Hi, our cell builders keep asking for a six-axis robot arm that survives in a foundry. They fit it into their own cells, on the floor or on a track carriage, to lift sand cores and castings. It has to carry 60 kg at a reach of 2.05 m to the wrist centre, with a load that hangs far enough out to put 200 N m on axes 4 and 5 and 105 N m on axis 6. Speeds from axis 1 to 6: 175, 175, 175, 250, 250 and 360°/s. Ranges: ±180, −90 to +150, −180 to +75, ±400, −125 to +120 and ±400°. It should come back to a point within 0.1 mm.

The place is full of hot sand, grit and spray, so IP67. Dressed, it must stay under 600 kg for the carriages, and the base with its sockets must fit on 600 × 800 mm. The tool face is fixed: ISO 9409-1-100, pilot 63, but with six M10 on the 100 mm circle, one 8 mm dowel. Most customers want it delivered with a tool changer, an eight-port bus module and air. It runs from our 400 V cabinet. If the power goes it must stay up, and a fitter must be able to free one axis at a time. Axis 1 needs a hard limit that stops the loaded arm at full speed, even if something gets replaced afterwards.

We plan 1,200 a year, and it should cost us no more than about €15,000 to build. We machine, paint and assemble here, with sheet metal, turning, gear cutting and hardening. Outside we have iron and aluminium foundries, forges, die casters, plastic and rubber moulders, grinders, welders, platers and electronics assemblers, and the usual bearing and drive suppliers.

## Design

## What each axis has to move

60 kg weighs 589 N. The 200 N m limit puts its centre 200/589 = 0.34 m from axis 5. The links are 175 mm out to axis 2, a 900 mm lower arm, a 175 mm elbow offset and a 960 mm forearm: 175 + 900 + √(175² + 960²) = 2,051 mm.

At full stretch the load puts 589 × (1.876 + 0.34) = 1,305 N m on axis 2. The arm's own weight adds about 2,000 N m by estimate. Axis 3 sees 589 × 1.316 = 775 N m, plus about 400. Axis 1 carries no weight but swings about 620 kg m².

| Axis | Needs, N m | Rated / peak, N m | Ratio | Motor at full speed / limit, rpm |
|---|---|---|---|---|
| 1 | inertia only | 1,960 / 4,900 | 113.4 | 3,310 / 4,700 |
| 2 | about 3,300 | 3,130 / 7,800 | 161 | 4,700 / 4,700 |
| 3 | about 1,200 | 1,225 / 3,060 | 141 | 4,110 / 4,200 |
| 4 | about 206 with the head's own weight | 210 / 500 | 72 | 3,000 / 3,500 |
| 5 | about 206, likewise | 210 / 480 | 73.2 | 3,050 / 3,500 |
| 6 | 105 | 115 / 250 | 52.8 | 3,170 / 3,500 |

Axis 1's own gears and rotor add some 220 kg m², so it reaches full speed in 840 × 3.05 / 4,900 = 0.52 s.

## Where the motors go

| Choice | Taken | Alternative | Why it loses |
|---|---|---|---|
| Elbow drive | motor on the elbow | parallel link from the shoulder | axis 3 covers 255°; a parallelogram folds flat before 180° |
| Wrist motors | behind the elbow | two in the wrist | moving 2 × 4 kg out from 0.95 to 1.88 m adds 73 N m to axis 2, which has none to spare |
| Axis 1 motor | beside a hollow reducer | on the axis | it blocks the middle, where the cables twist least |
| Lower arm | ductile iron | aluminium | the same section bends about 2.4 times as far |
| Axes 4 to 6 | spur and bevel gears | three more precision reducers | the cost aim; we cut gears ourselves, and accept more play |

Three motor sizes serve six axes: two of 24 N m, one of 11 and three of 3.2. All have brakes, resolvers and oil-tight shaft seals.

## A full turn at the base

A pinion of 44 teeth drives a wheel of 116 on the hollow reducer. The harness rises through a sleeve of 70 mm bore. Rubber blocks grip it in frame and base, and about a metre of loop between them takes the ±180°.

A fixed stop would cost some of that turn, because lug and pin have width. So the pin hangs on a pivot and swings 40° before it blocks. The loaded arm and its drive bring ½ × 840 × 3.05² = 3.9 kJ. An overrun shears an M6 screw, and the lug folds one of two steel tubes: about 60 kN over 68 mm, or 4 kJ by estimate.

The base is 512 mm wide, with its bolts about 430 mm apart. The 7,800 N m peak alone then pulls 7,800 / (0.43 × 2) = 9 kN on each of two M16.

## Shoulder, lower arm and elbow

Cycloidal reducers carry axes 1 to 3 on their own main bearings. Their pilots centre, and the screws' grip carries the torque. On axis 2 twelve M12 at 70 kN hold 12 × 70,000 × 0.15 × 0.082 = 10,300 N m, 1.3 times the peak. Stepped dowels clock the joint and catch a slip.

The lower arm is a hollow box with 9 mm walls. Near the root, about 250 × 130 mm, the peak torque gives some 20 MPa before the chamfered corners are counted, so stiffness decides its size, not strength. The harness runs inside and crosses axes 2 and 3 on their centre lines, where it only twists.

## Three drives down one forearm

Axis 4 turns the forearm through two spur stages. Axis 5 turns a tube inside it, and axis 6 a shaft inside the tube. No motor cable crosses axes 4 to 6, so the bare arm can turn ±400°.

The forearm runs in a crossed roller bearing and a ball bearing 146 mm apart. Lip seals keep the gear case's oil and the wrist's oil out of the dry tube between them.

In the wrist, bevel pairs turn two cross shafts. A spur train in each cheek drives tilt and roll. The tilt housing sits in two preloaded angular contact bearings, and shims set bevels and preload.

On axes 4 to 6 each spur tooth is thinned by 0.02 mm, so a mesh has 0.04 mm of play. That needs flanks ground after hardening, which goes to an outside gear grinder.

## Pieces, materials, processes

At 1,200 a year sand patterns pay and large casting dies don't. The castings get draft, cored rooms and 3 mm of stock on most machined faces.

| Pieces | Material | Process |
|---|---|---|
| Base, frame, lower arm, forearm, tilt housing | ductile iron | sand cast, machined |
| Arm housing, nose, rear cover, wrist fork and covers, motor boxes | aluminium A356, for mass | sand cast, milled |
| Spur gears, pinion shafts, idler pins | 16MnCr5 | turned, case-hardened, ground; gears hobbed |
| Spindle, trunnion, drive tube, tool flange | 42CrMo4 | turned, seal tracks hardened, ground |
| Seal sleeve; cable sleeve | stainless 420; C45 | turned, hardened, ground |
| Covers, brackets, equipment plate | S235 | laser, some bent |
| Stop lug; crush tubes | S355; S235 | flame-cut; sawn |
| Dampers, stop buffers, harness blocks | rubber NBR | pressed |
| Gaskets | foam; NBR at wrist and glands | die-cut |
| Boards | FR4 | etched, assembled |

Bought: motors, reducers, bearings, bevel pairs, seals, connectors, tool changer, bus module, conduit.

## Sand outside, oil inside

Shaft seals that face the foundry have dust lips and run on hardened, ground tracks. A V-ring closes the well round reducer 1, and two drains empty it. Foam seals most dry covers, O-rings or thin rubber most oil joints, and flange sealant the rest.

The base's rear panel takes power, signals and air, with six brake buttons sunk 4 mm in a guard. Customer signals and air come out under the elbow.

## Building and servicing

The frame goes onto the base with reducer 1 in it. Then come the harness's two clamping blocks, motor 1, reducer 2, the lower arm and motor 2. The forearm unit is built on a bench and slides into the warmed arm housing, which goes onto the arm. The wrist is shimmed and run as a unit, then bolts on with twelve M8 and two dowels. Motors 3 to 6, the rest of the harness, covers and dress follow. Each motor comes off by four screws once its cover or connection box is off. Before motor 2 or 3 does, the load comes off and a crane holds the arm in slings, as the motor takes its brake along and the arm would fall. On axes 4 to 6 the load must come off first, or it swings down.

## Against the brief

| Target | Verdict |
|---|---|
| 2.05 m reach | met: 2,051 mm |
| 60 kg | met: peak torque moves it anywhere, and a hold at full stretch asks motor 2 for 3,300 / 161 = 20.5 of its 24 N m. That is about 5% over the reducer's rating, which sets its life in motion and not what it may hold; its life in your cycles has to be worked out, and so has that of axis 3's, which carries about 1,200 of its 1,225 N m |
| 200 / 200 / 105 N m | axis 6 met: 115 rated; axes 4 and 5 to be tested: both are rated 210, and the head's own weight adds about 6 to the load's 200, in which the tool changer must be counted. Axis 5 owes this to the 43 teeth of its bevel wheel; with 42 it would have 210 × 42 / 43 = 205, just too little |
| Speeds | met axis by axis, with nothing spare on axis 2. All wrist axes together could ask motor 6 for 3,170 + 1,100 + 250 = 4,520 rpm, so the controller must slow them |
| Ranges | met bare: the stops of axes 1 to 3 act one to three degrees past their ends, axes 4 to 6 have none, and at −125° the flange passes the cast fork by about 1.5 mm, to be checked on each casting. Missed when dressed, as the conduit holds axes 4 and 6 to about half a turn. Is that enough for your cells? |
| 0.1 mm | missed; about 5 minutes of play on axis 5 is 0.2 mm at the flange, so it fails wherever the load changes flank. The controller must end each exact move slowly and from the same side, so that the drag of the seals keeps the same flanks in touch; whether it does is to be tested |
| IP67 | to be tested, and so is how foam, rubber and conduit stand the hot sand. How hot is it when it reaches the arm? |
| Under 600 kg | met: 525 kg is specified for the pieces, which add up to about 524. Oil, cables and hoses add some 25 by estimate, so the dressed robot has about 550 |
| 600 × 800 mm | met: 512 × 710 |
| Tool face | met: pilot 63, with six M10 and one 8 mm dowel hole on the 100 mm circle |
| Changer, bus module and air | met: a changer with media module, eight M12 ports, and an air line with a shut-off valve |
| 400 V cabinet | met in voltage: all six motors are 400 V types. Can your cabinet give peaks of 40 A on axes 1 and 2, 20 A on axis 3 and 8 A on axes 4 to 6? |
| Holds without power, freed by axis | holding to be tested, freeing not yet met: each has a brake and a button, but the buttons need 24 V, so a battery box of 24 V and 7 Ah must come with each robot, and the model's parts don't include it yet. In a power cut, with the cabinet switched off, it goes onto the power socket in place of the cabinet's plug. All six brakes together draw 5 A, so it lasts 7 / 5 = 1.4 hours on paper. Keep it charged beside the cell, or someone trapped stays trapped. A crane, or a hand hoist in a power cut, must hold the arm first, as it falls once axis 2 or 3 is free. Before axis 4, 5 or 6 is freed, the load must be held too, or it swings down |
| Axis 1 limit | to be tested, and missed with the motor on; the folding force is only calculated, and its 4 kJ barely covers the 3.9 even with the motor off. The motor adds 4.9 × 0.068 / 0.28 = 1.2 kJ, so the tubes must take well over 5.1, and pin and base the higher force. A new motor or resolver can't shift the stop, as its pin and lug sit on frame and base, but after an overrun the folded tube and the screw must be renewed |
| €15,000 | not costed: bought parts and our own hours must be priced before release; shared motors, our own gears, sand castings and laser-cut covers serve it |

Other weak spots: the rubber dampers on axes 2 and 3 cushion a slow contact, and can't stop a full-speed crash: on axis 2 the load alone brings ½ × 60 × 2.22² × 3.05² = 1,375 J, far too much for some 50 cm³ of rubber. The cabinet needs a safety-rated limit on both axes' speed near their ends, and how much the dampers can take there has to be worked out. The forearm's ball bearing has a static safety of only about 1.15 in an emergency stop, by estimate. Its load must be worked out, and a stronger bearing or a gentler stop chosen if too little is left.

The model that follows has neither the stronger stop on axis 1 nor the battery box yet. It can't be released until these two, the speed near the ends of axes 2 and 3, the life of their reducers, the forearm's ball bearing and axis 5's play are settled.

design.py (build123d, millimetres) builds the pieces and their assembly, and ends with product, the parts list, where each made piece names the folder of its shop programs. Its other words: bodies: what moves as one, the first standing still; joins: how the copies of a body hold; joints: a tree, each at 0 in the pose drawn; stops: copies that meet at the end of a range; loops: pins that close a linkage; couples: gears, screws, belts and cables; followers: pushed along until they touch; cables: drawn only; order: each copy with the way it comes from, and how far; show: about six seconds of the product at work; stands: false if it is held, hung or bolted down; mounted: what a wall, door or bench holds; pushed: stays until it is moved on; yearly: how many are made in a year; spec: the ratings, loads, sizes and flows of such a product; drives: what moves each axis; tools: tool points with their payload; unit: two parts of one bought reducer or screw. Part 1 of 6:

FILE: design.py
"""Six-axis industrial robot for foundries: 60 kg at 2.05 m, with its cable dress and tool changer.

Each link is built in its own frame: x forward, y to the robot's left, z up.
Outlines are lists of corners (u, v, radius), and turned profiles lists of (diameter, height, radius).
"""

import math
import re
from collections import namedtuple
from functools import cache

from build123d import *


Cut = namedtuple("Cut", "kind at d depth core", defaults=[0])  # a machined feature, see cutter()
Round = namedtuple("Round", "start outside inside grooves", defaults=[(), ()])  # steps of (diameter, up to); grooves of (diameter, from, to)
Teeth = namedtuple("Teeth", "module count start end shift thinned", defaults=[0, 0])  # thinned: more than the usual backlash
Bevel = namedtuple("Bevel", "module count mate face hub back bore key front blind", defaults=[False])  # back and front: the bore's ends, from the apex
Taper = namedtuple("Taper", "bore outer width cone cup")  # ISO 355: the width overall and of each ring
Key = namedtuple("Key", "width height length sunk")  # DIN 6885 A
Motor = namedtuple("Motor", "square length flange pilot circle screw notch shaft seal reach key")
Reducer = namedtuple("Reducer", "outer flange pilot back out circle screw count carrier out_circle out_screw out_count spigot bore cranks sun dowel")

# ---- Axes ----
SHOULDER_X, SHOULDER_Z = 175, 495
ARM_LENGTH = 900
ELBOW_OFFSET = 175
FOREARM_LENGTH = 960
FLANGE_X = 135
POSE = [0, 47.5, -23, 0, -114, 0]
RANGES = [(-180, 180), (-90, 150), (-180, 75), (-400, 400), (-125, 120), (-400, 400)]
SPEEDS = [175, 175, 175, 250, 250, 360]
PAYLOAD = 60

# ---- Shop standards ----
DRAFT = 1.5
STOCK = 3  # on cast faces that are machined
LEAD = 0.5  # lead-in chamfer
PRESS = 0.03  # interference of a press fit
SHRINK = 0.05  # the same for a hub that goes on hot
FIT = 0.01  # the same at a bearing ring or dowel
SLIP = 0.04  # play of a slip fit
LIP_GRIP = 0.5  # of a shaft seal, on the diameter
SQUEEZED = 0.8  # what is left of an O-ring's cord or a rubber gasket's thickness
FOAM_T, FOAM_GAP = 3, 2  # foam gaskets, free and fitted
BACKLASH = 0.02  # off each gear; the flanks are ground after hardening, on the finished seat, in graded thicknesses to suit the measured centres
SHIM = 0.5  # DIN 988, nominal; each one is picked in steps of 0.02 to set a bevel's mesh or a bearing's preload
CLAMP_GAP = 0.1  # a bearing ring stands this far out of its bore, so that its cap or screws bear on it
PITCH = {3: 0.5, 4: 0.7, 5: 0.8, 6: 1, 7: 0.75, 8: 1.25, 10: 1.5, 12: 1.75, 16: 1.5, 20: 1.5, 25: 1.5, 28: 1}  # fine on plugs, glands, sockets and ring nuts
CLEAR = {3: 3.4, 4: 4.5, 5: 5.5, 6: 6.6, 8: 9, 10: 11, 12: 13.5, 16: 18}
HEAD = {3: (5.5, 2.5), 4: (7, 3), 5: (8.5, 4), 6: (10, 5), 8: (13, 6), 10: (16, 8), 12: (18, 10)}  # ISO 4762: head, socket
KEY_4, KEY_5, KEY_6, KEY_8 = Key(4, 4, 12, 2.5), Key(5, 5, 18, 3), Key(6, 6, 14, 3.5), Key(8, 7, 25, 4)
LONG_KEY_6 = KEY_6._replace(length=20)
SEALING_RINGS = {6: (10, 1), 10: (14, 1), 16: (20, 1.5)}  # DIN 7603: outside, thickness
COVER_SHEET = 3
HUB_DOWEL, COVER_DOWEL, CASE_DOWEL = (6, 16), (8, 20), (10, 24)  # ISO 2338; those of the reducers are stepped
HUB_DOWEL_SUNK, DOWEL_SUNK, DOWEL_PLAY = 9, 13, 0.02
GAUGE_SEAT = (6, 6)  # reamed, for the pins of the calibration gauge

# ---- Motors and reducers; their inside sizes ----
MAIN_MOTOR = Motor(160, 265, 18, 130, 180, 12, 36, 32, 47, 58, Key(10, 8, 32, 5))
ELBOW_MOTOR = Motor(130, 200, 12, 110, 145, 8, 29, 24, 40, 24, Key(8, 7, 16, 4))
WRIST_MOTOR = Motor(80, 175, 8, 50, 90, 5, 18, 22, 35, 28, None)
MOTOR_SEAL_WIDTH = 7  # DIN 3760, in each motor's spigot: it keeps the gear oil from the winding and the brake
MOTOR_SPIGOT = 5
PINION_SHANK, PINION_GRIP = 12, 22  # the wrist motors' shafts come bored and cross-drilled for their pinions, which go in chilled
PINION_PIN, PINION_PIN_X = (4, 20), 121  # ISO 8752
REDUCER_1 = Reducer(390, 28, 340, 36, 50, 366, 10, 16, 290, 250, 12, 12, 130, 110, 216, 108, 16)
REDUCER_2 = Reducer(290, 30, 240, 50, 60, 266, 10, 16, 200, 164, 12, 12, 100, 30, 124, 22, 16)
REDUCER_3 = Reducer(200, 18, 160, 40, 38, 181, 8, 12, 128, 100, 10, 12, 60, 24, 84, 18, 10)
RATIO_1, RATIO_2, RATIO_3 = 43, 161, 141
REDUCER_SPIGOT = 6
REDUCER_PINS = 30
OUTPUT_DOWELS, OUTPUT_DOWEL_GRIP = (60, 180, 270), 16  # unevenly spaced, so that a link goes on one way only
# A reducer's pilots alone centre it, and its screws' grip carries the torque. Its dowels clock it and catch a slip; their heads are this much under their shanks
DOWEL_STEP = 0.4
INPUT_SCREWS = {MAIN_MOTOR: (8, 30), ELBOW_MOTOR: (6, 25)}  # through the input gear, which goes on warm, into the motor shaft's centre hole
SHAFT_THREAD = 18
MOTOR_FINS, MOTOR_SHIELD = [9 + 5.5 * k for k in range(6)], 22  # the grooves between the fins, and the plain end shield

# ---- Base; all of it ----
BASE_HALF, BASE_REAR = 256, -420
FOOT_Z = (4, 22)
FOOT_PAD = [(105, 250, 10), (180, 180, 30), (250, 105, 10), (250, 250, 40)]
BASE_SEAT_Z, BASE_ROOF_Z = 150, 128
BASE_BODY = [(0, 10), (470, 10), (470, FOOT_Z[1]), (449, FOOT_Z[1], 8), (426, 196, 4), (0, 196)]
BASE_WELL = [(0, 200), (390, 200), (387, 143, 6), (306, 143, 3), (298, 153), (0, 153)]
RIM_Z, RIM_BORE, RIM_DEPTH = 192, 394, 34  # a V-ring on the reducer's flange runs on the rim, and shuts the well against spray and grit
V_RING_HIGH, V_RING_BODY = 6.5, 6
WELL_DRAIN = (216, 146)  # y, z: what still gets into the well runs out at both sides
BASE_ROOM = [(0, 0), (380, 0), (380, 29), (430, 29, 6), (416, 131, 10), (310, 131, 20), (284, 126, 20), (74, 126), (74, 158), (0, 158)]
BOX_HALF, BOX_TOP = 150, 170
HOLD_DOWN = [(x, y * side) for x, y in ((215, 215), (-222, 205), (-160, 228)) for side in (1, -1)]  # M16; the last two take the guide bushings
BOTTOM_PLATE_D, BOTTOM_PLATE_Z, BOTTOM_CIRCLE, BOTTOM_COUNT = 420, 13, 402, 12
PANEL_X, PANEL_Z, PANEL_SIZE, PANEL_WINDOW = BASE_REAR - FOAM_GAP - COVER_SHEET, 88, (280, 144), (230, 104)
HATCH_X, HATCH_Z, HATCH_SIZE, HATCH_WINDOW = -360, BOX_TOP + FOAM_GAP, (114, 280), (80, 236)
SOCKETS = {"signal": (26, 68, 25), "customer": (66, 68, 25), "air": (101, 68, 16), "relief": (101, 102, 16)}  # y, z, hole
POWER_AT, POWER_FLANGE, POWER_WINDOW, POWER_HOLES = (-52, 76), (113, 43), (86, 35), (103, 32)  # EN 175301-801 housing, size 16 B
EARTH_AT, BARREL_H = (-403, -103, 48), 3.4
BUTTONS = [(PANEL_X, 30 * k - 75, 120) for k in range(6)]
GUARD_T, GUARD_HOLE = 12, 16  # each button lies 4 deep in a hole of the guard
STUD_FLANGE, STANDOFF = 1, 15
BOARD_T, BOARD_GAP, BOARD_MARGIN = 1.6, STUD_FLANGE + STANDOFF, 5
MEASURE_BOARD, MEASURE_BOARD_Y = (70, 110), -58
BRAKE_BOARD, BRAKE_BOARD_Y = (70, 76), 40
MEASURE_PLUGS = {"link": (-26, 20), "battery": (-26, -40), "motor 1": (26, 33), "motor 2": (26, 6), "upper arm": (26, -30)}
BRAKE_PLUGS = {"inlet": (26, 0), "buttons": (-26, 0), "brakes": (0, 30)}
BATTERY_Y, BATTERY_SCREWS = 98, (-32, 32)
SLEEVE_SEAL_Z = BASE_SEAT_Z - REDUCER_SPIGOT  # here the reducer presses an O-ring onto the sleeve's collar, which seals and holds it
SLEEVE = Round(120, [(80, 139), (124, SLEEVE_SEAL_Z - 3 * SQUEEZED), (REDUCER_1.bore - 0.4, 148), (81, 280), (80, 304)], [(70, 304)])
SLEEVE_LIP_Z = 297
BASE_DRAIN, DRAIN_X, DRAIN_D = (232, 0, 133), 132, 8  # the oil of axis 1 runs down through the reducer's carrier and out to the front

# ---- Frame ----
FRAME_Z = BASE_SEAT_Z + REDUCER_1.out
SKIRT = [(0, 194), (420, 194), (420, 240, 20), (366, 299, 12), (0, 305)]
GEAR_ROOM = [(0, 190), (334, 190), (334, 229), (404, 229, 5), (352, 288, 8), (136, 291, 10), (124, 286), (88, 286), (88, 315), (0, 315)]
RING_Y, REDUCER_2_Y, MOTOR_2_Y = 90, -68, 42
BARREL = [(0, -71), (320, -71), (325, 0), (320, RING_Y, 5), (0, RING_Y)]
RECESS = [(0, 36), (262, 36, 6), (276, 66, 4), (292, 70, 3), (298, RING_Y), (310, RING_Y + 50), (0, RING_Y + 50)]
OIL_ROOM = [(0, -76), (234, -76), (234, -35), (302, -35, 10), (302, 22, 10), (124, 22), (124, 50), (0, 50)]
PEDESTAL = [(333, 495, 0), (298, 300, 120), (250, 208, 10), (100, 208, 0), (20, 495, 0)]
SUMP = [(100, 420, 0), (100, 308, 8), (186, 308, 10), (218, 232, 8), (246, 232, 8), (254, 268, 20), (286, 306, 40), (306, 420, 0)]
SPINE = [(125, 640, 20), (-78, 510, 50), (-92, 260, 20), (125, 260, 20)]
HUMP = [(-28, 528, 30), (-88, 450, 40), (-90, 262, 16), (112, 262, 16), (108, 345, 30), (30, 415, 30)]
HUMP_Y = 125
CABLE_ROOM = [(-76, 305, 8), (-66, 500, 30), (24, 560, 5), (8, 490, 80), (30, 405, 80), (88, 352, 8), (88, 305, 8)]
HUMP_ROOM = [(-72, 309, 8), (-72, 446, 30), (-32, 500, 22), (22, 405, 40), (86, 350, 8), (86, 309, 8)]
EYE = [(120, 643, 10), (-20, 643, 36), (-34, 490, 10), (120, 490, 10)]
EYE_HOLE = [(62, 622, 14), (2, 622, 18), (-4, 545, 10)]
TOP_LUG = [(150, 620, 8), (200, 620, 8), (197, 683, 8), (153, 683, 8)]
FRAME_BOSSES = [(76, 636, 36, 72), (2, 512, 40, 92)]  # x, z, diameter, y
TOP_POCKET, TIE_BOSS = [(159, 657, 4), (191, 657, 4), (191, 675, 4), (159, 675, 4)], (120, 100, 316)
LOBE = [(-282, 232, 16), (-60, 232, 16), (-60, 318, 16), (-282, 318, 16)]
LOBE_Y = (205, 50)
MOTOR_1_ANGLE, MOTOR_1_Z = 159, 332
GROMMET_HOLE, WALL_HOLE, GROMMET_WALL = 50, 40, 12  # in sheet, and in a cast wall
GROMMET_GRIP = {GROMMET_HOLE: 3, WALL_HOLE: 1.6}  # on the diameter
HARNESS_EXIT, HARNESS_RING = (-30, HUMP_Y, 408), (116, GROMMET_HOLE, 92)  # outside, bore, screw circle
MOTOR_LANES = tuple((x, y, d) for y, d in ((8, 13), (-8, 10)) for x in (-9, 9))  # each cable's place in its grommet, and its diameter
TRUNK_LANES = ((6, 6, 14), (-6, -6, 11), (7, -7, 8), (-7, 7, 8))
FRAME_CAP_AT, FRAME_CAP_D = (52, HUMP_Y, 345), 84
HARNESS_PORT, DRAIN_PLUG = (-14, REDUCER_2_Y, 342), (232, 0, 210)
HOSE_D, HOSE_NECK = 35, 26  # the trunk's protective sleeve, and the grommets' necks to which it is clamped
CLIP_HIGH, CLIP_REACH = 20, 27  # from a P-clip's middle to its foot and to its screw
RECESS_PLUGS, RECESS_PLUG_CIRCLE = (15, 90, 165), 216
HUMP_PLUG, DECK_PLUG, TOP_PLUG = (-29, HUMP_Y, 486), (-190, 178, 312), (SHOULDER_X, 0, 681)  # a blanking plug; axis 1 is filled and dipped at the second
WHEEL_1, PINION_1 = Teeth(2.5, 116, 256, 278, 0, 0.04), Teeth(2.5, 44, 254, 280, 0, 0.04)  # 19 m/s at full speed: case-hardened and ground
WHEEL_1_BLANK = Round(256, [(295, 278)], [(REDUCER_1.sun, 262), (84, 270), (262, 278)])
WHEEL_1_CIRCLE = 96
PINION_1_BLANK = Round(254, [(115, 280), (56, 314)], [(MAIN_MOTOR.shaft - SHRINK, 314)])
STOP_X, STOP_Z, STOP_LENGTH, STOP_WIDTH, STOP_T, STOP_SWING = 278, 250, 72, 44, 20, 40  # the swinging stop pin
STOP_LUG_Z, STOP_KNEE_Z, STOP_LUG_TOP = 196, 184, 22  # the lug's knee swings the pin, and the slope above lies flat on it at the end
# An overrun shears the lug's screw and drives the lug along a trough in the base, folding one of two tubes: about 60 kN over 68 mm, or 4 kJ
LUG_X, LUG_T, LUG_HALF, LUG_SHOULDER_Z = -STOP_X, 40, 34, 172
TROUGH, TROUGH_Z, TROUGH_WALL = (46, 268), 134, 9
TROUGH_DRAIN, SHEAR_SCREW = (LUG_X + 17, 147, TROUGH_Z + 3), (LUG_X + 10, 0, TROUGH_Z)
CRUSH_D, CRUSH_WALL, CRUSH_LENGTH, CRUSH_SUNK, CRUSH_Z = 30, 2.5, 105, 6, 153
CRUSH_HOLE, CRUSH_HOLE_AT = 8, 92  # a cross hole starts the first fold
STOP_PIVOT, PIVOT_WASHER, PIVOT_HOLE = (16, 25), (30, 17, 3), 16.5  # the shoulder leaves the pin 2 mm of end play, more than plate and paint can take up
STOP_PLAY = STOP_PIVOT[1] - PIVOT_WASHER[2] - STOP_T
STOP_PEG, STOP_PEG_SUNK, STOP_PEG_REACH = (30, 56), 34, 60  # each peg stands straight behind the lug's blow
STOP_BUFFER = (40, 21)
FRAME_LUGS, LUG_Y = [(-64, -12, 376, 408), (172, 204, 255, 307)], -120  # the dampers meet them 1.5 degrees past the ends of axis 2

# ---- Harness of axis 1: clamped in the frame and in the base, with a metre of loop between that takes the twist; all of it ----
TRUNK_AT = (-14, -3)
HARNESS_LANES = [(-8, 19, 13), (8, 19, 13), (6, 4, 10), (19, 7, 10), *[(TRUNK_AT[0] + u, TRUNK_AT[1] + v, d) for u, v, d in TRUNK_LANES]]
BLOCK_D, BLOCK_FLAT, BLOCK_H, TIE_WIDTH = 60, -23, 18, 12
BRACKET_U, BRACKET_V, BRACKET_WIDTH, BRACKET_T, BRACKET_FOOT, BRACKET_HOLES = 15, -14, 16, 5, (22, 6), (38, 50)
FRAME_ANCHOR_Z, BASE_ANCHOR = 280, (-160, 42, 60)  # where the loop enters each block
TWIST_LOOP = [(0, 0), (0, -135), (135, -135), (135, 135), (BASE_ANCHOR[0], 135)]
ANCHOR_RIB = [(7, 300), (23, 300), (23, 338, 7), (7, 338, 7)]
ANCHOR_POST = [(-155, -18, 6), (-135, -18, 6), (-135, 14, 6), (-155, 14, 6)]

# ---- Motor connection boxes ----
MOTOR_BOX_H, MOTOR_BOX_FLOOR, MOTOR_LID_T = 78, 8, 5
MOTOR_BOX_BORE = 134
MOTOR_BOX_SCREWS = [(x, y) for x in (-32, 32) for y in (-32, 32)]
MOTOR_LID_SCREWS = [(36, 71), (36, -71), (-36, 71), (-36, -71), (70, 36), (70, -36), (-52, 0)]
GLAND_X, GLAND_Z, GLAND_GAP, GLAND_T, GLAND_GASKET_T = 78, 42, 36, 5, 1
GLAND_PLATE = [(64, 0, 19), (0, 33, 14), (-64, 0, 19), (0, -33, 14)]

# ---- Lower arm ----
ARM_ROOT_R, ARM_TOP_R = 136, 96
ARM_FACE_Y, ARM_PARTING_Y, ARM_BACK_Y = -125, -195, -255  # the far side
ARM_CHAMFERS = (40, 24)
ARM_WALL = 9
ARM_LANDS = (268, 694)  # where the chamfers end under the dampers
WINDOW_Z, WINDOW_SIZE = 575, (66, 92, 20)
ROOT_Y, ROOT_FLOOR_Y, ROOT_WELL, ROOT_COVER = REDUCER_2_Y - REDUCER_2.out, -154, 206, 250
REDUCER_3_Y = -100
TOP_Y, TOP_FLOOR_Y, TOP_WELL, TOP_COVER = REDUCER_3_Y - REDUCER_3.out, -162, 134, 176
HUB_COVER_Y = -258
DAMPER = [(-14, -22, 4), (-14, 22, 4), (30, 32, 4), (42, 0, 6), (30, -32, 4)]
DAMPER_H, DAMPER_SEAT_Y, DAMPER_RIB_H = 18, ARM_FACE_Y + 0.4, 12
DAMPER_X, DAMPER_ROWS = 42, [(220, -10), (733, 8)]  # z, turn
DAMPERS = [(side * DAMPER_X, z, 90 + side * (turn - 90)) for z, turn in DAMPER_ROWS for side in (1, -1)]
DAMPER_KERBS = [(side * 92, DAMPER_ROWS[0][0] - 4) for side in (1, -1)]  # a low rib outside each damper at the root
GAUGE_PAD_Y, GAUGE_PAD_Z = DAMPER_SEAT_Y + DAMPER_RIB_H + 3, (218, 742)  # a pad and a boss on the ribs between the dampers
ARROW = [(-52, 292), (-36, 276), (36, 276), (52, 292), (36, 308), (-36, 308)]  # the raised frame of the axis mark
GUARD_X, GUARD_Y, GUARD_Z, GUARD_TAB = -111, -190, (672, 796), (24, 52)  # the black guard on the arm's back edge
ARM_PAD_AT, ARM_PAD_SIZE = (127, ARM_PARTING_Y, 355), (44, 66)  # the covered equipment pad on its front
ARM_CLIP = (CLIP_REACH, -224, 596)
RAIL_X, RAIL_Y, RAIL_T, RAIL_TAB = -126, (-226, -176), 4, 60
RAIL_CLAMPS = (342, 638)
RAIL_SCREWS = [(RAIL_X, -204, z) for z in (400, 580)]
CONDUIT_D, CONDUIT_BORE, CONDUIT_X, CONDUIT_Y, CONDUIT_Z = 42, 37, -160, -210, (282, 674)
CLAMP_FOOT = RAIL_Y[1] - RAIL_T - CONDUIT_Y

# ---- Arm housing and rear cover: bodies bounded by facets (point, outward normal) ----
SEAM_X, GASKET_T, GASKET_GAP, CASE_FLOOR_X, CASE_FRONT_X = 110, 6, 4, 128, 216  # the gaskets free and fitted: thick enough to seal on cast faces
MOTOR_3_Y, WRIST_MOTOR_X, MOTOR_BOSS_Y = -34, 104, 110
COVER_WALL = 6
COVER_LOWER = [((110, -101, 0), (-0.03, -1, 0)), ((110, 200, 0), (-0.03, 1, 0)), ((55, 198, 0), (-0.11, 1, 0)), ((110, 0, 110), (-0.16, 0, 1)),
               ((110, 0, -130), (-0.14, 0, -1)), ((110, 200, -88), (-0.19, 0.6, -0.8)), ((-90, 0, -80), (-0.45, 0, -0.9)), ((-92, -90, -78), (-0.95, 0.05, -0.3))]
COVER_UPPER = [((110, -102.5, 0), (-0.03, -1, 0)), ((110, 120, 0), (-0.03, 1, 0)), ((110, 0, 284), (-0.07, 0, 1)), ((0, 0, 20), (0, 0, -1)),
               ((-170, 0, 85), (-1, 0, 0.04)), ((-170, 0, 80), (-0.8, 0, -0.6)), ((-168, 62, 85), (-0.75, 0.66, 0.03)), ((-164, 0, 240), (-0.7, 0, 0.7))]
CASE_UPPER = [((110, -101, 0), (0.03, -1, 0)), ((110, 120, 0), (0.03, 1, 0)), ((110, 0, 284), (0.03, 0, 1)), ((110, 0, -10), (0.03, 0, -1)), ((CASE_FRONT_X + STOCK, 0, 0), (1, 0, 0))]
CASE_LOWER = [((110, -101, 0), (0.03, -1, 0)), ((110, 200, 0), (0.03, 1, 0)), ((110, 0, 110), (0.03, 0, 1)), ((110, 0, -130), (0.03, 0, -1)),
              ((110, 200, -88), (0.03, 0.6, -0.8)), ((140, 199, 0), (0.6, 0.8, 0)), ((140, 0, -129), (0.85, 0, -0.5)), ((205, 0, 0), (1, 0, 0))]
KEEL = [((110, -66, 0), (0.03, -1, 0)), ((110, 42, 0), (0.03, 1, 0)), ((110, 0, 0), (0.06, 0, 1)), ((135, 0, -126), (0.3, 0, -1)), ((110, 0, -127), (0.03, 0, -1)), ((280, 0, 0), (1, 0, 0))]
COVER_SCREWS = [(163, -99, -53), (184, 94, 45), (104, 268, 45), (-91, 274, 135), (5, -116, -90), (-86, 128, 180)]  # y, z, the way the pocket opens
COVER_LIP = 14
SEAT_STOCK, COVER_SEAT, EAR_SEAT = 2, (20, 42), (14, 3)  # the screws' seats are spot-faced: diameter, and the height at which the cut starts
COVER_LUG, COVER_LUG_Y, COVER_LUG_HOLE = [(-88, -60, 0), (-96, -124, 14), (100, -130, 0), (100, -110, 0)], (-91, -73), (-68, -76, -106)
COVER_RIB, COVER_RIB_Y = [(-24, -100, 0), (-24, -130, 6), (100, -134, 0), (100, -110, 0)], (-28, -14)
EAR_R, EAR_GASKET_Y = 100, (-94, -84)
EAR_ROOT_R, CASE_BOTTOM_Z = 20, -14  # the ear runs into the gear case at its full thickness, with a fillet on the motor's side
EAR_CORINGS, EAR_CORING_D = [(88, 68), (86, -76)], 32  # they thin the two corners of its root
EAR_SCREW = (-90, -66, -37)  # this screw draws the cover's far end onto the ear
EAR_POCKET = (EAR_SCREW[0] - GASKET_GAP - COVER_WALL, *EAR_SCREW[1:])
CUSTOMER_SOCKET, AIR_PORT, HARNESS_INLET = (222, 35, -58), (254, 35, -36), (280, -22, -48)
HOUSING_LUGS, LUG_REAR_X = [(43, 70, 192), (143, 175, 150)], 89  # from z, to z, to x: the stops of axis 3
PLATE_Y, PLATE_T = 131, 6
PLATE_SCREWS = [(x, PLATE_Y, z) for x, z in ((140, 165), (190, 165), (165, 245))]  # M8 equipment holes
CASE_PLUG, CASE_LEVEL, CASE_DRAIN = (165, 0, 281), (190, -97, 138), (236, 36, 14)
ELBOW_PLUGS = [(-74, MOTOR_3_Y, 0), (0, MOTOR_3_Y, -74)]  # filling and level, and drain
PLUG_BLOCK_AT, PLUG_BLOCK, PLUG_H, PLUG_PITCH = (SEAM_X, -28, 140), (70, 56, 30), 16, 44

# ---- Gear case behind the forearm; all of it ----
PINION_4, PINION_5, PINION_6 = Teeth(1, 14, 168, 184, 0.3), Teeth(1, 12, 149, 163, 0.3), Teeth(1, 16, 133, 146)
WHEEL_6, WHEEL_5 = Teeth(1, 96, 134, 144), Teeth(1, 116, 151, 161, -0.3)
LAY_WHEEL, LAY_PINION, WHEEL_4 = Teeth(1, 126, 170, 182, -0.3), Teeth(1.5, 14, 184, 214, 0.3), Teeth(1.5, 112, 188, 212, -0.3)
MOTOR_4_ANGLE, MOTOR_5_ANGLE, MOTOR_6_ANGLE = 23, 132, 45
PINION_BEARING = (10, 26, 8)  # in the nose: the longest pinion runs between it and its motor, and floats in it lengthwise
PINION_BLANKS = {PINION_4: Round(110, [(PINION_SHANK + FIT, PINION_4.start), (16.6, PINION_4.end), (11.8, CASE_FRONT_X - 1), (PINION_BEARING[0] - FIT, CASE_FRONT_X + PINION_BEARING[2])]),
                 PINION_6: Round(111, [(PINION_SHANK + FIT, 132), (13, PINION_6.start), (18, PINION_6.end)]),
                 PINION_5: Round(111, [(PINION_SHANK + FIT, 132), (13, PINION_5.start), (14.6, PINION_5.end)], grooves=[(10, PINION_5.start - 6, PINION_5.start)])}
WHEEL_6_BLANK = Round(128, [(17, 130), (24, 134), (98, 144), (24, 146)], [(12, 146)])
WHEEL_5_BLANK = Round(151, [(117.4, 161), (48, 167)], [(32, 167)])
LAY_WHEEL_BLANK = Round(164, [(32, 170), (127.4, 182), (32, 184)], [(17, 184)])
LAYSHAFT = Round(117.5, [(15 + FIT, 128), (16.5, 164), (17 + PRESS, 184), (24.9, 214), (18, 216), (15 + FIT, 226.5)])
WHEEL_4_BLANK = Round(188, [(170.1, 212), (87, 222)], [(49, 203.9), (80, 222)])
WHEEL_4_CIRCLE = 68
TUBE_BEARINGS, TUBE_SEALS = (214, 740), (212, 752)  # the seals' air sides face each other across the dry forearm
NEEDLE_CUPS, SHAFT_SEALS = (727, 769), (151, 723)  # the second cup stands right behind the mitre gear
TUBE_THREAD = (28, PITCH[28], 781.5, 790.5)  # M28 x 1, from and to; the nut draws the keyed bevel pinion onto its shim, whatever the shim's grade
DRIVE_TUBE = Round(146.5, [(32 + PRESS, 167), (35 - SLIP, 200), (35 + FIT, TUBE_BEARINGS[0] + 10), (38, TUBE_BEARINGS[1]), (35 + FIT, 760.5), (32 + FIT, 776.5), TUBE_THREAD[::3]],
                   [(22, SHAFT_SEALS[0]), (20, SHAFT_SEALS[1]), (22 - PRESS, 785), (23, TUBE_THREAD[3])],
                   [(d, x, x + 1.6) for d, x in ((30.3, WHEEL_5.start - 1.6), (33, TUBE_BEARINGS[0] - 1.6), (33, TUBE_BEARINGS[1] + 10))])
TUBE_NUT, TUBE_NUT_HOLES_X = Round(782.5, [(33.5, 784.5), (35, TUBE_THREAD[3])], [(TUBE_THREAD[0] - TUBE_THREAD[1], TUBE_THREAD[3])]), 787.5
CENTRAL_SHAFT = Round(120.5, [(12 + FIT, 128), (12 + PRESS, 146), (16, 786), (12 + PRESS, 806)])
CASE_WELL = [(-88, 4, 16), (106, 4, 16), (106, 269, 16), (-88, 269, 16)]

# ---- Nose and forearm ----
NOSE_FLANGE, NOSE_FLANGE_X = [(-97, -5, 16), (116, -5, 16), (116, 281, 16), (-97, 281, 16)], 238
NOSE_END_X = 385
NOSE_BODY = [(0, 230), (190, 230), (181, NOSE_END_X + STOCK), (0, NOSE_END_X + STOCK)]
REAR_BEARING, REAR_BEARING_X = (80, 125, 14), WHEEL_4_BLANK.outside[-1][1]  # 16016: with the front bearing it takes the forearm's moment
REAR_SHOULDER_X = REAR_BEARING_X + REAR_BEARING[2]
NOSE_FLOOR_X, NOSE_THROAT = 240, 112
NOSE_ROOM = [(0, 205), (NOSE_THROAT, 205), (NOSE_THROAT, NOSE_FLOOR_X), (164, NOSE_FLOOR_X, 10), (160, 345, 10), (136, 352), (136, 396), (0, 396)]
NOSE_SCREWS = [(-80, 262), (96, 262), (-85, 108), (98, 108), (-76, 14), (96, 14)]
NOSE_DOWELS = [(-84, 45), (102, 225)]
HOLDER_Z, HOLDER_SCREWS = 276, (285, 355)
NOSE_CLIP = (310, -98, ELBOW_OFFSET)
SEAL_CAP, SEAL_CAP_CIRCLE = Round(NOSE_END_X, [(180, 404), (146, 414)], [(130, 398), (113, 414)]), 165
JOINT_X, JOINT_RECESS = 770, (90, 10)
NUT_THREAD, LOCK_NUT = (100, 2, 345, 362), (130, 18)  # M100 x 2, from and to; the nut clamps the front bearing's inner ring
FOREARM_D, FOREARM_FLAT = 124, 57
SEAL_SLEEVE = Round(NOSE_END_X, [(110, 417)], [(102, 417)])  # the forearm seal's hard, rustless track; it goes on hot
FOREARM_SEATS = Round(204, [(REAR_BEARING[0] - SLIP, REAR_BEARING_X), (REAR_BEARING[0], REAR_SHOULDER_X), (96, NUT_THREAD[2]), (100, 364), (100 + FIT, NOSE_END_X),
                            (SEAL_SLEEVE.inside[0][0] + SHRINK, SEAL_SLEEVE.inside[0][1])],
                      [(55, TUBE_BEARINGS[0] + 10)], [(96.5, NUT_THREAD[3], 366)])
FOREARM_BODY = [(0, 200), (86, 202), (86, 233), (102, 233.5), (102, 338), (106, 342), (106, 382), (108, 382.5), (108, 414), (132, 414.5), (132, 432, 10), (FOREARM_D, 450, 30), (FOREARM_D, 755), (0, 755)]
FOREARM_ROOM = [(0, 190), (48, 190), (48, 236), (76, 250), (78, 350), (84, 360), (84, 420), (102, 450), (102, 712, 15), (48, 734), (48, 763), (84, 763), (84, 785), (0, 785)]
JOINT_FLANGE = (20, 100, 76)  # thickness, half width, half height
JOINT_SCREWS = [(y * side, z) for y in (46, 66, 86) for side in (1, -1) for z in (-61, 61)]
JOINT_DOWELS = [(70, 0), (-70, 0)]

# ---- Wrist; its gears and bearings ----
FORK_R, FORK_REAR_HALF, FORK_Y, FORK_GAP, FORK_FLOOR_Y = 89, 79, 106, 64, 85
FORK_X = JOINT_X - FOREARM_LENGTH
FORK_THROAT = [(120, 125, 0), (-167, 125, 0), (-77, 0, 20), (-167, -125, 0), (120, -125, 0)]
WRIST_WHEEL, IDLER, CROSS_PINION = Teeth(2, 66, 88, 106, 0.15), Teeth(2, 30, 82.4, 105.4, -0.15), Teeth(2, 15, 82, 106, 0.15)  # the idler's grade sets both meshes
IDLER_X = -(WRIST_WHEEL.count + IDLER.count)
CROSS_X = IDLER_X - (IDLER.count + CROSS_PINION.count)
# The mitres are smaller than the tilt pinion, so the shaft's one passes the tilt bevel wheel as the finished wrist goes on
TILT_PINION, TILT_BEVEL = Bevel(2, 25, 43, 10, 44, 58, 32, KEY_6, 36.5), Bevel(2, 43, 25, 10, 38, 42.5, 17, KEY_5, 23)
TILT_PINION_STEP = 42  # from the apex: under the teeth the bore is only as wide as the tube's threaded end
SHAFT_MITRE, CROSS_MITRE = Bevel(2, 16, 16, 8, 22, 32.5, 12, KEY_4, 13), Bevel(2, 16, 16, 8, 28, 42.5, 17, KEY_5, 22.5, True)
ROLL_PINION, ROLL_BEVEL = Bevel(3, 16, 32, 17, 30, 61.5, 0, None, 34), Bevel(3, 32, 16, 17, 44, 48, 25, KEY_8, 20.5)  # the pinion is cut on its shaft
CROSS_BEARING, CROSS_CONES = Taper(20, 47, 15.25, 14, 12), (43, 81)  # back to back, preloaded by the lengths of their two spacers
CROSS_CUPS = (CROSS_CONES[0] + CROSS_BEARING.width - CROSS_BEARING.cup, CROSS_CONES[1] - CROSS_BEARING.width + CROSS_BEARING.cup)
CROSS_SHAFT = Round(23.5, [(17 + PRESS, 43.5), (20 + FIT, CROSS_CONES[1]), (25, 82), (34.6, 106)])  # a screw in its end clamps bevel gear, shim, cones and spacer
END_WASHER, MITRE_SEAT = Round(18, [(24, TILT_BEVEL.front)]), (11, 13)  # under that screw's head: a washer on the tilt wheel, a sunk seat in the mitre gear
CROSS_SPACER = Round(CROSS_CONES[0] + CROSS_BEARING.cone, [(26, CROSS_CONES[1] - CROSS_BEARING.cone)], [(20.5, CROSS_CONES[1] - CROSS_BEARING.cone)])
CUP_SPACER = Round(CROSS_CUPS[0] + CROSS_BEARING.cup, [(46.8, CROSS_CUPS[1] - CROSS_BEARING.cup)], [(40, CROSS_CUPS[1] - CROSS_BEARING.cup)])
IDLER_FLOOR_Y, CROSS_FLOOR_Y = 81, CROSS_CUPS[1] - CLAMP_GAP
IDLER_BEARING, IDLER_BEARING_Y = (30, 40, 20), 84
IDLER_BLANK = Round(81.2, [(48, IDLER.start), (63.4, IDLER.end), (48, 106.6)], [(35, IDLER_BEARING_Y), (IDLER_BEARING[1] - PRESS, 106.6)])
IDLER_PIN, IDLER_SEAT = Round(67, [(IDLER_BEARING[0], 113)]), 6.5  # its outer end sits in the cover, which is dowelled to the fork
WHEEL_DISH, WHEEL_DISH_Y = 110, 102.5  # both large wheels are dished to keep the wrist light
# Axis 5 runs in two angular contact bearings, back to back. Tilt gear and trunnion bottom on the housing and press the inner rings inward;
# a graded shim under each outer ring centres the housing and sets the preload, so that every ring is held against its shoulder
TILT_BEARING, TILT_SHIM, TILT_SEAL_D = (80, 100, 10), (90, 100), 95
TILT_SHIM_Y = FORK_FLOOR_Y - TILT_BEARING[2] - SHIM
TILT_HUB = [(TILT_BEARING[0] - 2 * FIT, 74), (TILT_BEARING[0] + FIT, FORK_FLOOR_Y)]  # pilot and seal track, bearing seat
TILT_GEAR, TILT_GEAR_CIRCLE, TILT_GEAR_WELL = Round(59, [*TILT_HUB, (87, 88), (136.6, 106)]), 62, (42, 67)
TILT_GEAR_SCREWS, TILT_GEAR_SEAT_Y = range(45, 360, 45), 97  # degrees from the flange; none stands over the roll bevel wheel
TILT_DOWEL_CIRCLE, TILT_DOWEL_ANGLE = 64, 157.5
TRUNNION, TRUNNION_CIRCLE = Round(59, [*TILT_HUB, (87, 87.5)], [(42, 77), (36, 87.5)]), 66
ROLL_BEARING, TAIL_BEARING = Taper(20, 42, 15, 15, 12), Taper(15, 35, 11.75, 11, 10)  # one in each wall of the tilt housing, with the pinion between them
ROLL_CONE, TAIL_CONE = ROLL_PINION.back + SHIM, SHIM + TAIL_BEARING.width - TILT_GEAR.start
ROLL_WHEEL = Round(77, [(26, 78), (33, 88), (136.6, 106)], [(19, WHEEL_DISH_Y), (WHEEL_DISH, 106)])
ROLL_SHAFT = Round(-57.5, [(15 + FIT, TAIL_CONE), (22, ROLL_PINION.back), (20 + FIT, 76.5), (19 + PRESS, 106)], grooves=[(18, WHEEL_DISH_Y, WHEEL_DISH_Y + 1.3)])
TILT_R, TILT_Y, TILT_BOSS_D, TILT_SEAM_X, TILT_END_X = 60, 62, 96, 82, 105
TILT_ROOM, TILT_MOUTH, ROLL_PORT = [(0, -38), (86, -38, 22), (86, 14), (103, 19, 3), (103, 52, 3), (94, 58), (94, 92), (0, 92)], 100, 55  # the last two let the bevels in
SPINDLE_BEARING, SPINDLE_BEARING_X = (35, 62, 14), 49  # right behind the bevel wheel; it floats, and the flange bearing locates the spindle
CARTRIDGE = Round(45, [(74, 62), (TILT_MOUTH - 2 * FIT, TILT_SEAM_X), (2 * TILT_R, TILT_END_X - CLAMP_GAP)],  # both bearings' seats are bored in one chucking
                  [(56, SPINDLE_BEARING_X), (SPINDLE_BEARING[1] - PRESS, 68), (88, 92), (100, TILT_END_X - CLAMP_GAP)], [(96.8, 70, 72.7)])
SPINDLE = Round(16, [(25 + PRESS, ROLL_BEVEL.back + SHIM), (SPINDLE_BEARING[0] + FIT, SPINDLE_BEARING_X + SPINDLE_BEARING[2]), (40, 84), (79, 92), (70 + FIT, 104.9), (25 - SLIP, 110)],
                grooves=[(23.9, 19, 20.3)])
FLANGE_CAP, FLANGE_CAP_CIRCLE = Round(TILT_END_X, [(122, 116.5)], [(90, 108), (95, 116.5)]), 110
TOOL_FLANGE = Round(TILT_END_X, [(80, 118), (125, FLANGE_X)], [(25, 129), (63, FLANGE_X)])
TOOL_CIRCLE, SPINDLE_CIRCLE = 100, 46
WRIST_POCKETS = [(0, 142, 86, FORK_FLOOR_Y), (IDLER_X, 70, 0, IDLER_FLOOR_Y), (CROSS_X, 74, 36, IDLER_FLOOR_Y)]  # x, diameter, cored hole, floor
WRIST_GASKET_T = 1
WRIST_COVER_Y, WRIST_COVER_STEP_X, WRIST_COVER_T = FORK_Y + SQUEEZED * WRIST_GASKET_T, -120, (7, 12)
WRIST_COVER_SCREWS = [(x, z * side) for x, z in ((73, 29), (27, 74), (-36, 73), (-97, 53), (-172, 48)) for side in (1, -1)]
WRIST_COVER_DOWELS = [(-68, 56), (-68, -56)]
WRIST_PLUG, SYNC_X, SYNC_Z, SYNC_SIZE = (-92, 25, 9), -134, 11, (18, 46)

# ---- Dress on the upper arm ----
PLATE_X, PLATE_TOP, PLATE_HEM_Z = (-208, 232), 325, 140
SHELF_X, SHELF_Z, SHELF_Y = -66, 124, 242
MODULE_AT, MODULE_SIZE = (80, 208, SHELF_Z + PLATE_T), (272, 62, 30)
MODULE_PORTS = [(-118, 14), (-118, -14), (-62, -14), (-12, 14), (22, 14), (56, 14), (90, 14), (90, -14)]
POWER_PORT = (-58, 15)
VALVE_AT, VALVE_H = (-125, PLATE_Y + PLATE_T, 200), 34
BOOM = [(-192, PLATE_Y, 298), (-192, 5, 298), (-192, -88, 236), (-275, -88, 236)]
BOOM_D, BOOM_BEND = 16, 24
BOOM_SLEEVE = Round(0, [(32, 64)], [(BOOM_D + 0.1, 64)])
BOOM_SET_SCREW = (-16, 0, 28)
SWIVEL_AT, SWIVEL_DIP = (222, 165, 432), 14
DRESS_RUN, DRESS_RADIUS, DRESS_BEND, DRESS_LENGTH = (-40, 104), 180, 28, 488
WEAR_RINGS = [60 + 98 * k for k in range(4)]
WEAR_RING_D, WEAR_RING_SEAM, WEAR_RING_SCREW = 76, 0.8, 28
TIE_Z, TIE_ANGLE, TIED_D = 431, 160, 7  # one bus cable runs outside the conduit, tied to it
STRAP_ON_PLATE, STRAP_ON_SHELF = (-132, PLATE_Y + PLATE_T, 150), (-44, 160, SHELF_Z + PLATE_T)  # the ends of the module's earth strap
CHANGER_D, CHANGER_H, CHANGER_SOCKET_Y = 140, 72, -142


# ======== Places ========
WAY = {"+X": Vector(1, 0, 0), "-X": Vector(-1, 0, 0), "+Y": Vector(0, 1, 0), "-Y": Vector(0, -1, 0), "+Z": Vector(0, 0, 1), "-Z": Vector(0, 0, -1)}
ORIGIN = (0, 0, 0)


def facing(at, side):
    return Plane(at, x_dir=(0, 1, 0) if "X" in side else (1, 0, 0), z_dir=WAY[side])


def seat(at, side, turn=0):
    return Location(facing(at, side)) * Rot(0, 0, turn)


def seats(points, side, lift=0):
    return [seat(Vector(p) + WAY[side] * lift, side) for p in points]


def polar(radius, angle):
    return radius * math.cos(math.radians(angle)), radius * math.sin(math.radians(angle))


def spots(at, side, offsets):
    return [tuple(facing(at, side).from_local_coords(p)) for p in offsets]


def ring(at, side, circle, count, start=0):
    return spots(at, side, [polar(circle / 2, start + 360 * k / count) for k in range(count)])


def lifted(points, side, lift):
    return [tuple(Vector(p) + WAY[side] * lift) for p in points]


def oblong(u0, u1, v0, v1, radius):
    return [(u0, v0, radius), (u1, v0, radius), (u1, v1, radius), (u0, v1, radius)]


def corners_of(size, margin):
    return [(u * (size[0] / 2 - margin), v * (size[1] / 2 - margin)) for u in (-1, 1) for v in (-1, 1)]


def cord(pilot):
    return 3 if pilot > 200 else 2


def sealed_bore(points, side, pilot, depth, core):
    """A pilot bore with a step at its mouth, in which the flange squeezes an O-ring."""
    step = SQUEEZED * cord(pilot)
    floor = lifted(points, side, -step)
    return [Cut("face", floor, round(pilot + 2.8 * cord(pilot), 1), step, core), Cut("bore", floor, pilot, depth - step, core)]


def output_dowels(reducer, at=ORIGIN, side="+Z"):
    return spots(at, side, [polar(reducer.out_circle / 2, angle) for angle in OUTPUT_DOWELS])


def case_dowel(reducer, at=ORIGIN, side="+Z"):
    return ring(at, side, reducer.circle, 1, 180 / reducer.count)


def dowel_seat(points, size=CASE_DOWEL, sunk=DOWEL_SUNK):
    return Cut("ream", points, size[0] - FIT, sunk + 1)


def gauge_seat(at):
    return Cut("ream", [at], *GAUGE_SEAT)


def weep_holes(side):
    """From the base's well, and from the stop's trough."""
    return [Cut("drill", [(x, side * y, z)], DRAIN_D, 30) for x, y, z in ((0, *WELL_DRAIN), TROUGH_DRAIN)]


def centres(a, b):
    return a.module * (a.count + b.count) / 2


def meshed(turn, first, second, direction):
    """The turn at which the second gear, lying in that direction from the first, has a gap for the first one's tooth."""
    return direction + 180 + 180 / second.count - (turn - direction) * first.count / second.count


BASE = Rot(0, 0, 180)
FRAME = BASE * Rot(0, 0, POSE[0])
ARM = FRAME * Pos(SHOULDER_X, 0, SHOULDER_Z) * Rot(0, POSE[1], 0)
ELBOW = ARM * Pos(0, 0, ARM_LENGTH) * Rot(0, POSE[2], 0)
FORE = ELBOW * Pos(0, 0, ELBOW_OFFSET)
WRIST = FORE * Pos(FOREARM_LENGTH, 0, 0)
TILT = WRIST * Rot(0, POSE[4], 0)
ROLL_TURN = (180 - POSE[4] * ROLL_PINION.count) / ROLL_BEVEL.count % (360 / ROLL_BEVEL.count)  # of the spindle's key against the flange's dowel

MOTOR_1_AT = (*polar(centres(WHEEL_1, PINION_1), MOTOR_1_ANGLE), MOTOR_1_Z)
MOTOR_2_AT, REDUCER_2_AT = (SHOULDER_X, MOTOR_2_Y, SHOULDER_Z), (SHOULDER_X, REDUCER_2_Y, SHOULDER_Z)
LAY_Z = ELBOW_OFFSET - centres(WHEEL_4, LAY_PINION)
WRIST_MOTORS_AT = [spots((WRIST_MOTOR_X, 0, z), "+X", [polar(centres(*pair), angle)])[0] for z, angle, *pair in (
    (LAY_Z, MOTOR_4_ANGLE, LAY_WHEEL, PINION_4), (ELBOW_OFFSET, MOTOR_5_ANGLE, WHEEL_5, PINION_5), (ELBOW_OFFSET, MOTOR_6_ANGLE, WHEEL_6, PINION_6))]
PINION_SEAT = (CASE_FRONT_X, *WRIST_MOTORS_AT[0][1:])

# ======== Hole patterns, each on the face that carries its threads ========
BOTTOM_SCREWS = ring((0, 0, BOTTOM_PLATE_Z), "-Z", BOTTOM_CIRCLE, BOTTOM_COUNT)
PANEL_HOLES = [(u * (PANEL_SIZE[0] / 2 - 10), v * (PANEL_SIZE[1] / 2 - 10)) for v in (1, -1) for u in (-1, 0, 1)]  # the upper three hold the guard too
PANEL_SCREWS = spots((BASE_REAR, 0, PANEL_Z), "-X", PANEL_HOLES)
BUTTON_HOLES = [(y, PANEL_Z - z) for _, y, z in BUTTONS]
POWER_SCREWS = spots((PANEL_X, *POWER_AT), "-X", corners_of(POWER_HOLES, 0))
HATCH_HOLES = [(x, y) for x in (-48, 48) for y in (-130, 0, 130)]
HATCH_SCREWS = spots((HATCH_X, 0, BOX_TOP), "+Z", HATCH_HOLES)
BOARD_POSTS = [(u, y + v) for size, y in ((MEASURE_BOARD, MEASURE_BOARD_Y), (BRAKE_BOARD, BRAKE_BOARD_Y)) for u, v in corners_of(size, BOARD_MARGIN)]
BOARD_POSTS += [(x, BATTERY_Y) for x in BATTERY_SCREWS]

OUTPUT_1_SCREWS = ring((0, 0, BASE_ROOF_Z), "-Z", REDUCER_1.out_circle, REDUCER_1.out_count, 15)
CASE_1_SCREWS = ring((0, 0, FRAME_Z), "-Z", REDUCER_1.circle, REDUCER_1.count)
CASE_2_SCREWS = ring(REDUCER_2_AT, "-Y", REDUCER_2.circle, REDUCER_2.count)
CASE_3_SCREWS = ring((0, REDUCER_3_Y, 0), "-Y", REDUCER_3.circle, REDUCER_3.count)
OUTPUT_2_SCREWS = ring((0, ROOT_FLOOR_Y, 0), "-Y", REDUCER_2.out_circle, REDUCER_2.out_count, 15)
OUTPUT_3_SCREWS = ring((0, TOP_FLOOR_Y, ARM_LENGTH), "-Y", REDUCER_3.out_circle, REDUCER_3.out_count, 15)
OUTPUT_1_DOWELS = output_dowels(REDUCER_1, (0, 0, BASE_SEAT_Z), "-Z")
OUTPUT_2_DOWELS, OUTPUT_3_DOWELS = output_dowels(REDUCER_2, (0, ROOT_Y, 0), "-Y"), output_dowels(REDUCER_3, (0, TOP_Y, ARM_LENGTH), "-Y")
CASE_1_DOWEL, CASE_2_DOWEL = case_dowel(REDUCER_1, (0, 0, FRAME_Z), "-Z"), case_dowel(REDUCER_2, REDUCER_2_AT, "-Y")
CASE_3_DOWEL = case_dowel(REDUCER_3, (0, REDUCER_3_Y, 0), "-Y")
MOTOR_1_SCREWS = ring(MOTOR_1_AT, "+Z", MAIN_MOTOR.circle, 4, 45)
MOTOR_2_SCREWS = ring(MOTOR_2_AT, "+Y", MAIN_MOTOR.circle, 4, 45)
MOTOR_3_SCREWS = ring((0, MOTOR_3_Y, 0), "+Y", ELBOW_MOTOR.circle, 4, 45)
WRIST_MOTOR_SCREWS = [p for at in WRIST_MOTORS_AT for p in ring(at, "-X", WRIST_MOTOR.circle, 4, 45)]
RECESS_PLUGS_AT = spots(MOTOR_2_AT, "+Y", [polar(RECESS_PLUG_CIRCLE / 2, -angle) for angle in RECESS_PLUGS])
RING_SCREWS = ring(HARNESS_EXIT, "+Y", HARNESS_RING[2], 6, 30)
FRAME_ANCHOR_SCREWS = [(BRACKET_U, REDUCER_2_Y, FRAME_ANCHOR_Z + along) for along in BRACKET_HOLES]
BASE_ANCHOR_SCREWS = [(BASE_ANCHOR[0] + BRACKET_U, BASE_ANCHOR[1] - along, BASE_ANCHOR[2] - BRACKET_V) for along in BRACKET_HOLES]
STOP_PEGS = [tuple((Pos(STOP_X, 0, STOP_Z) * Rot(side * STOP_SWING, 0, 0) * Pos(0, side * (STOP_WIDTH + STOP_BUFFER[0]) / 2, -STOP_PEG_REACH)).position) for side in (1, -1)]
GLAND_SCREWS = spots((GLAND_X, 0, GLAND_Z), "+X", [(0, 22), (0, -22)])
ROOT_COVER_SCREWS = ring((0, HUB_COVER_Y, 0), "-Y", ROOT_COVER - 22, 6)
TOP_COVER_SCREWS = ring((0, HUB_COVER_Y, ARM_LENGTH), "-Y", TOP_COVER - 22, 6)
DAMPER_SCREWS = [(x, DAMPER_SEAT_Y, z) for x, z, _ in DAMPERS]
GUARD_SCREWS = [(x, DAMPER_SEAT_Y, GUARD_Z[1] - GUARD_TAB[0] / 2) for x in (-67, -81)]
ARM_PAD_HOLES = [(0, 22), (0, -22)]
ARM_PAD_SCREWS = spots(ARM_PAD_AT, "+X", ARM_PAD_HOLES)
PLUG_BLOCK_HOLES = [(0, 18), (0, -18)]
PLUG_BLOCK_SCREWS = spots(PLUG_BLOCK_AT, "-X", PLUG_BLOCK_HOLES)
REAR_SCREWS = [(SEAM_X, y, z) for y, z, _ in COVER_SCREWS]
REAR_SEATS = lifted(REAR_SCREWS, "-X", GASKET_GAP + COVER_LIP)
SEAL_CAP_SCREWS = ring((NOSE_END_X, 0, ELBOW_OFFSET), "+X", SEAL_CAP_CIRCLE, 6)
RETAINERS = [(CROSS_X, 28), (CROSS_X, -28)]
SYNC_HOLES = [(SYNC_X, 15), (SYNC_X, -15)]
WHEEL_4_DOWEL = ring((FOREARM_SEATS.start, 0, 0), "+X", WHEEL_4_CIRCLE, 1, 180 / 8)
TILT_GEAR_HOLES = [polar(TILT_GEAR_CIRCLE / 2, angle + POSE[4]) for angle in TILT_GEAR_SCREWS]
TILT_SCREWS = spots((0, TILT_GEAR.start, 0), "+Y", [polar(TILT_GEAR_CIRCLE / 2, angle) for angle in TILT_GEAR_SCREWS])
TILT_DOWEL = ring((0, TILT_GEAR.start, 0), "+Y", TILT_DOWEL_CIRCLE, 1, TILT_DOWEL_ANGLE)
SPINDLE_DOWEL = ring((0, 0, SPINDLE.outside[-2][1]), "+Z", SPINDLE_CIRCLE, 1, 30 - ROLL_TURN)
TOOL_DOWEL = ring((0, 0, FLANGE_X), "+Z", TOOL_CIRCLE, 1)

# ======== What is machined on each piece, by the side that it is cut from ========
BASE_CUTS = {
    "-Z": [Cut("pad", [(x, y, 0) for x in (-180, 180) for y in (-180, 180)], (170, 170), STOCK + 0.5, 10),
           Cut("face", [(0, 0, BOTTOM_PLATE_Z)], BOTTOM_PLATE_D + 4, 10, 376), Cut("tap", BOTTOM_SCREWS, 6, 8.5),
           Cut("spot", OUTPUT_1_SCREWS, 22, 4), Cut("drill", OUTPUT_1_SCREWS, CLEAR[12], 28), Cut("spot", BASE_ANCHOR_SCREWS, 30, 2.5), Cut("tap", BASE_ANCHOR_SCREWS, 6, 13),
           Cut("bore", [(x, y, 0) for x, y in HOLD_DOWN[4:]], 25, 10), Cut("drill", [(x, y, 0) for x, y in HOLD_DOWN], CLEAR[16], FOOT_Z[1] - 1),
           Cut("pad", [(BASE_HALF + 9, 0, FOOT_Z[1] + 1)], (22, 80), 20, 10)],  # takes off the gate
    "+Z": [Cut("face", [(0, 0, BASE_SEAT_Z)], 310, STOCK + 0.5, 70), Cut("bore", [(0, 0, BASE_SEAT_Z)], REDUCER_1.spigot, 11, 70),
           Cut("bore", [(0, 0, BASE_SEAT_Z - 11)], 80.2, 16, 70), Cut("spot", [(x, y, FOOT_Z[1] - 2) for x, y in HOLD_DOWN], 34, 3),
           Cut("pad", [(HATCH_X, 0, BOX_TOP)], (124, 310), STOCK + 0.5, 10), Cut("tap", HATCH_SCREWS, 6, 10),
           Cut("bore", OUTPUT_1_DOWELS, REDUCER_1.dowel - FIT, OUTPUT_DOWEL_GRIP),
           Cut("face", [(0, 0, RIM_Z)], 434, 4.5, 384), Cut("bore", [(0, 0, RIM_Z)], RIM_BORE, RIM_DEPTH, 384),
           Cut("pad", [(LUG_X, 0, TROUGH_Z)], TROUGH, BOX_TOP + STOCK + 0.5 - TROUGH_Z, 10), Cut("tap", [SHEAR_SCREW], 6, 10),
           Cut("spot", [(DRAIN_X, 0, BASE_SEAT_Z - 2 * SQUEEZED)], DRAIN_D + 6, 2), Cut("drill", [(DRAIN_X, 0, BASE_SEAT_Z)], DRAIN_D, BASE_SEAT_Z - BASE_DRAIN[2] + 2)],
    "-X": [Cut("pad", [(BASE_REAR, 0, PANEL_Z)], (316, 186), 7, 10), Cut("spot", [EARTH_AT], 17, 3), Cut("tap", PANEL_SCREWS + [EARTH_AT], 6, 10.5)],
    "+X": [Cut("spot", [BASE_DRAIN], 26, 4)]}
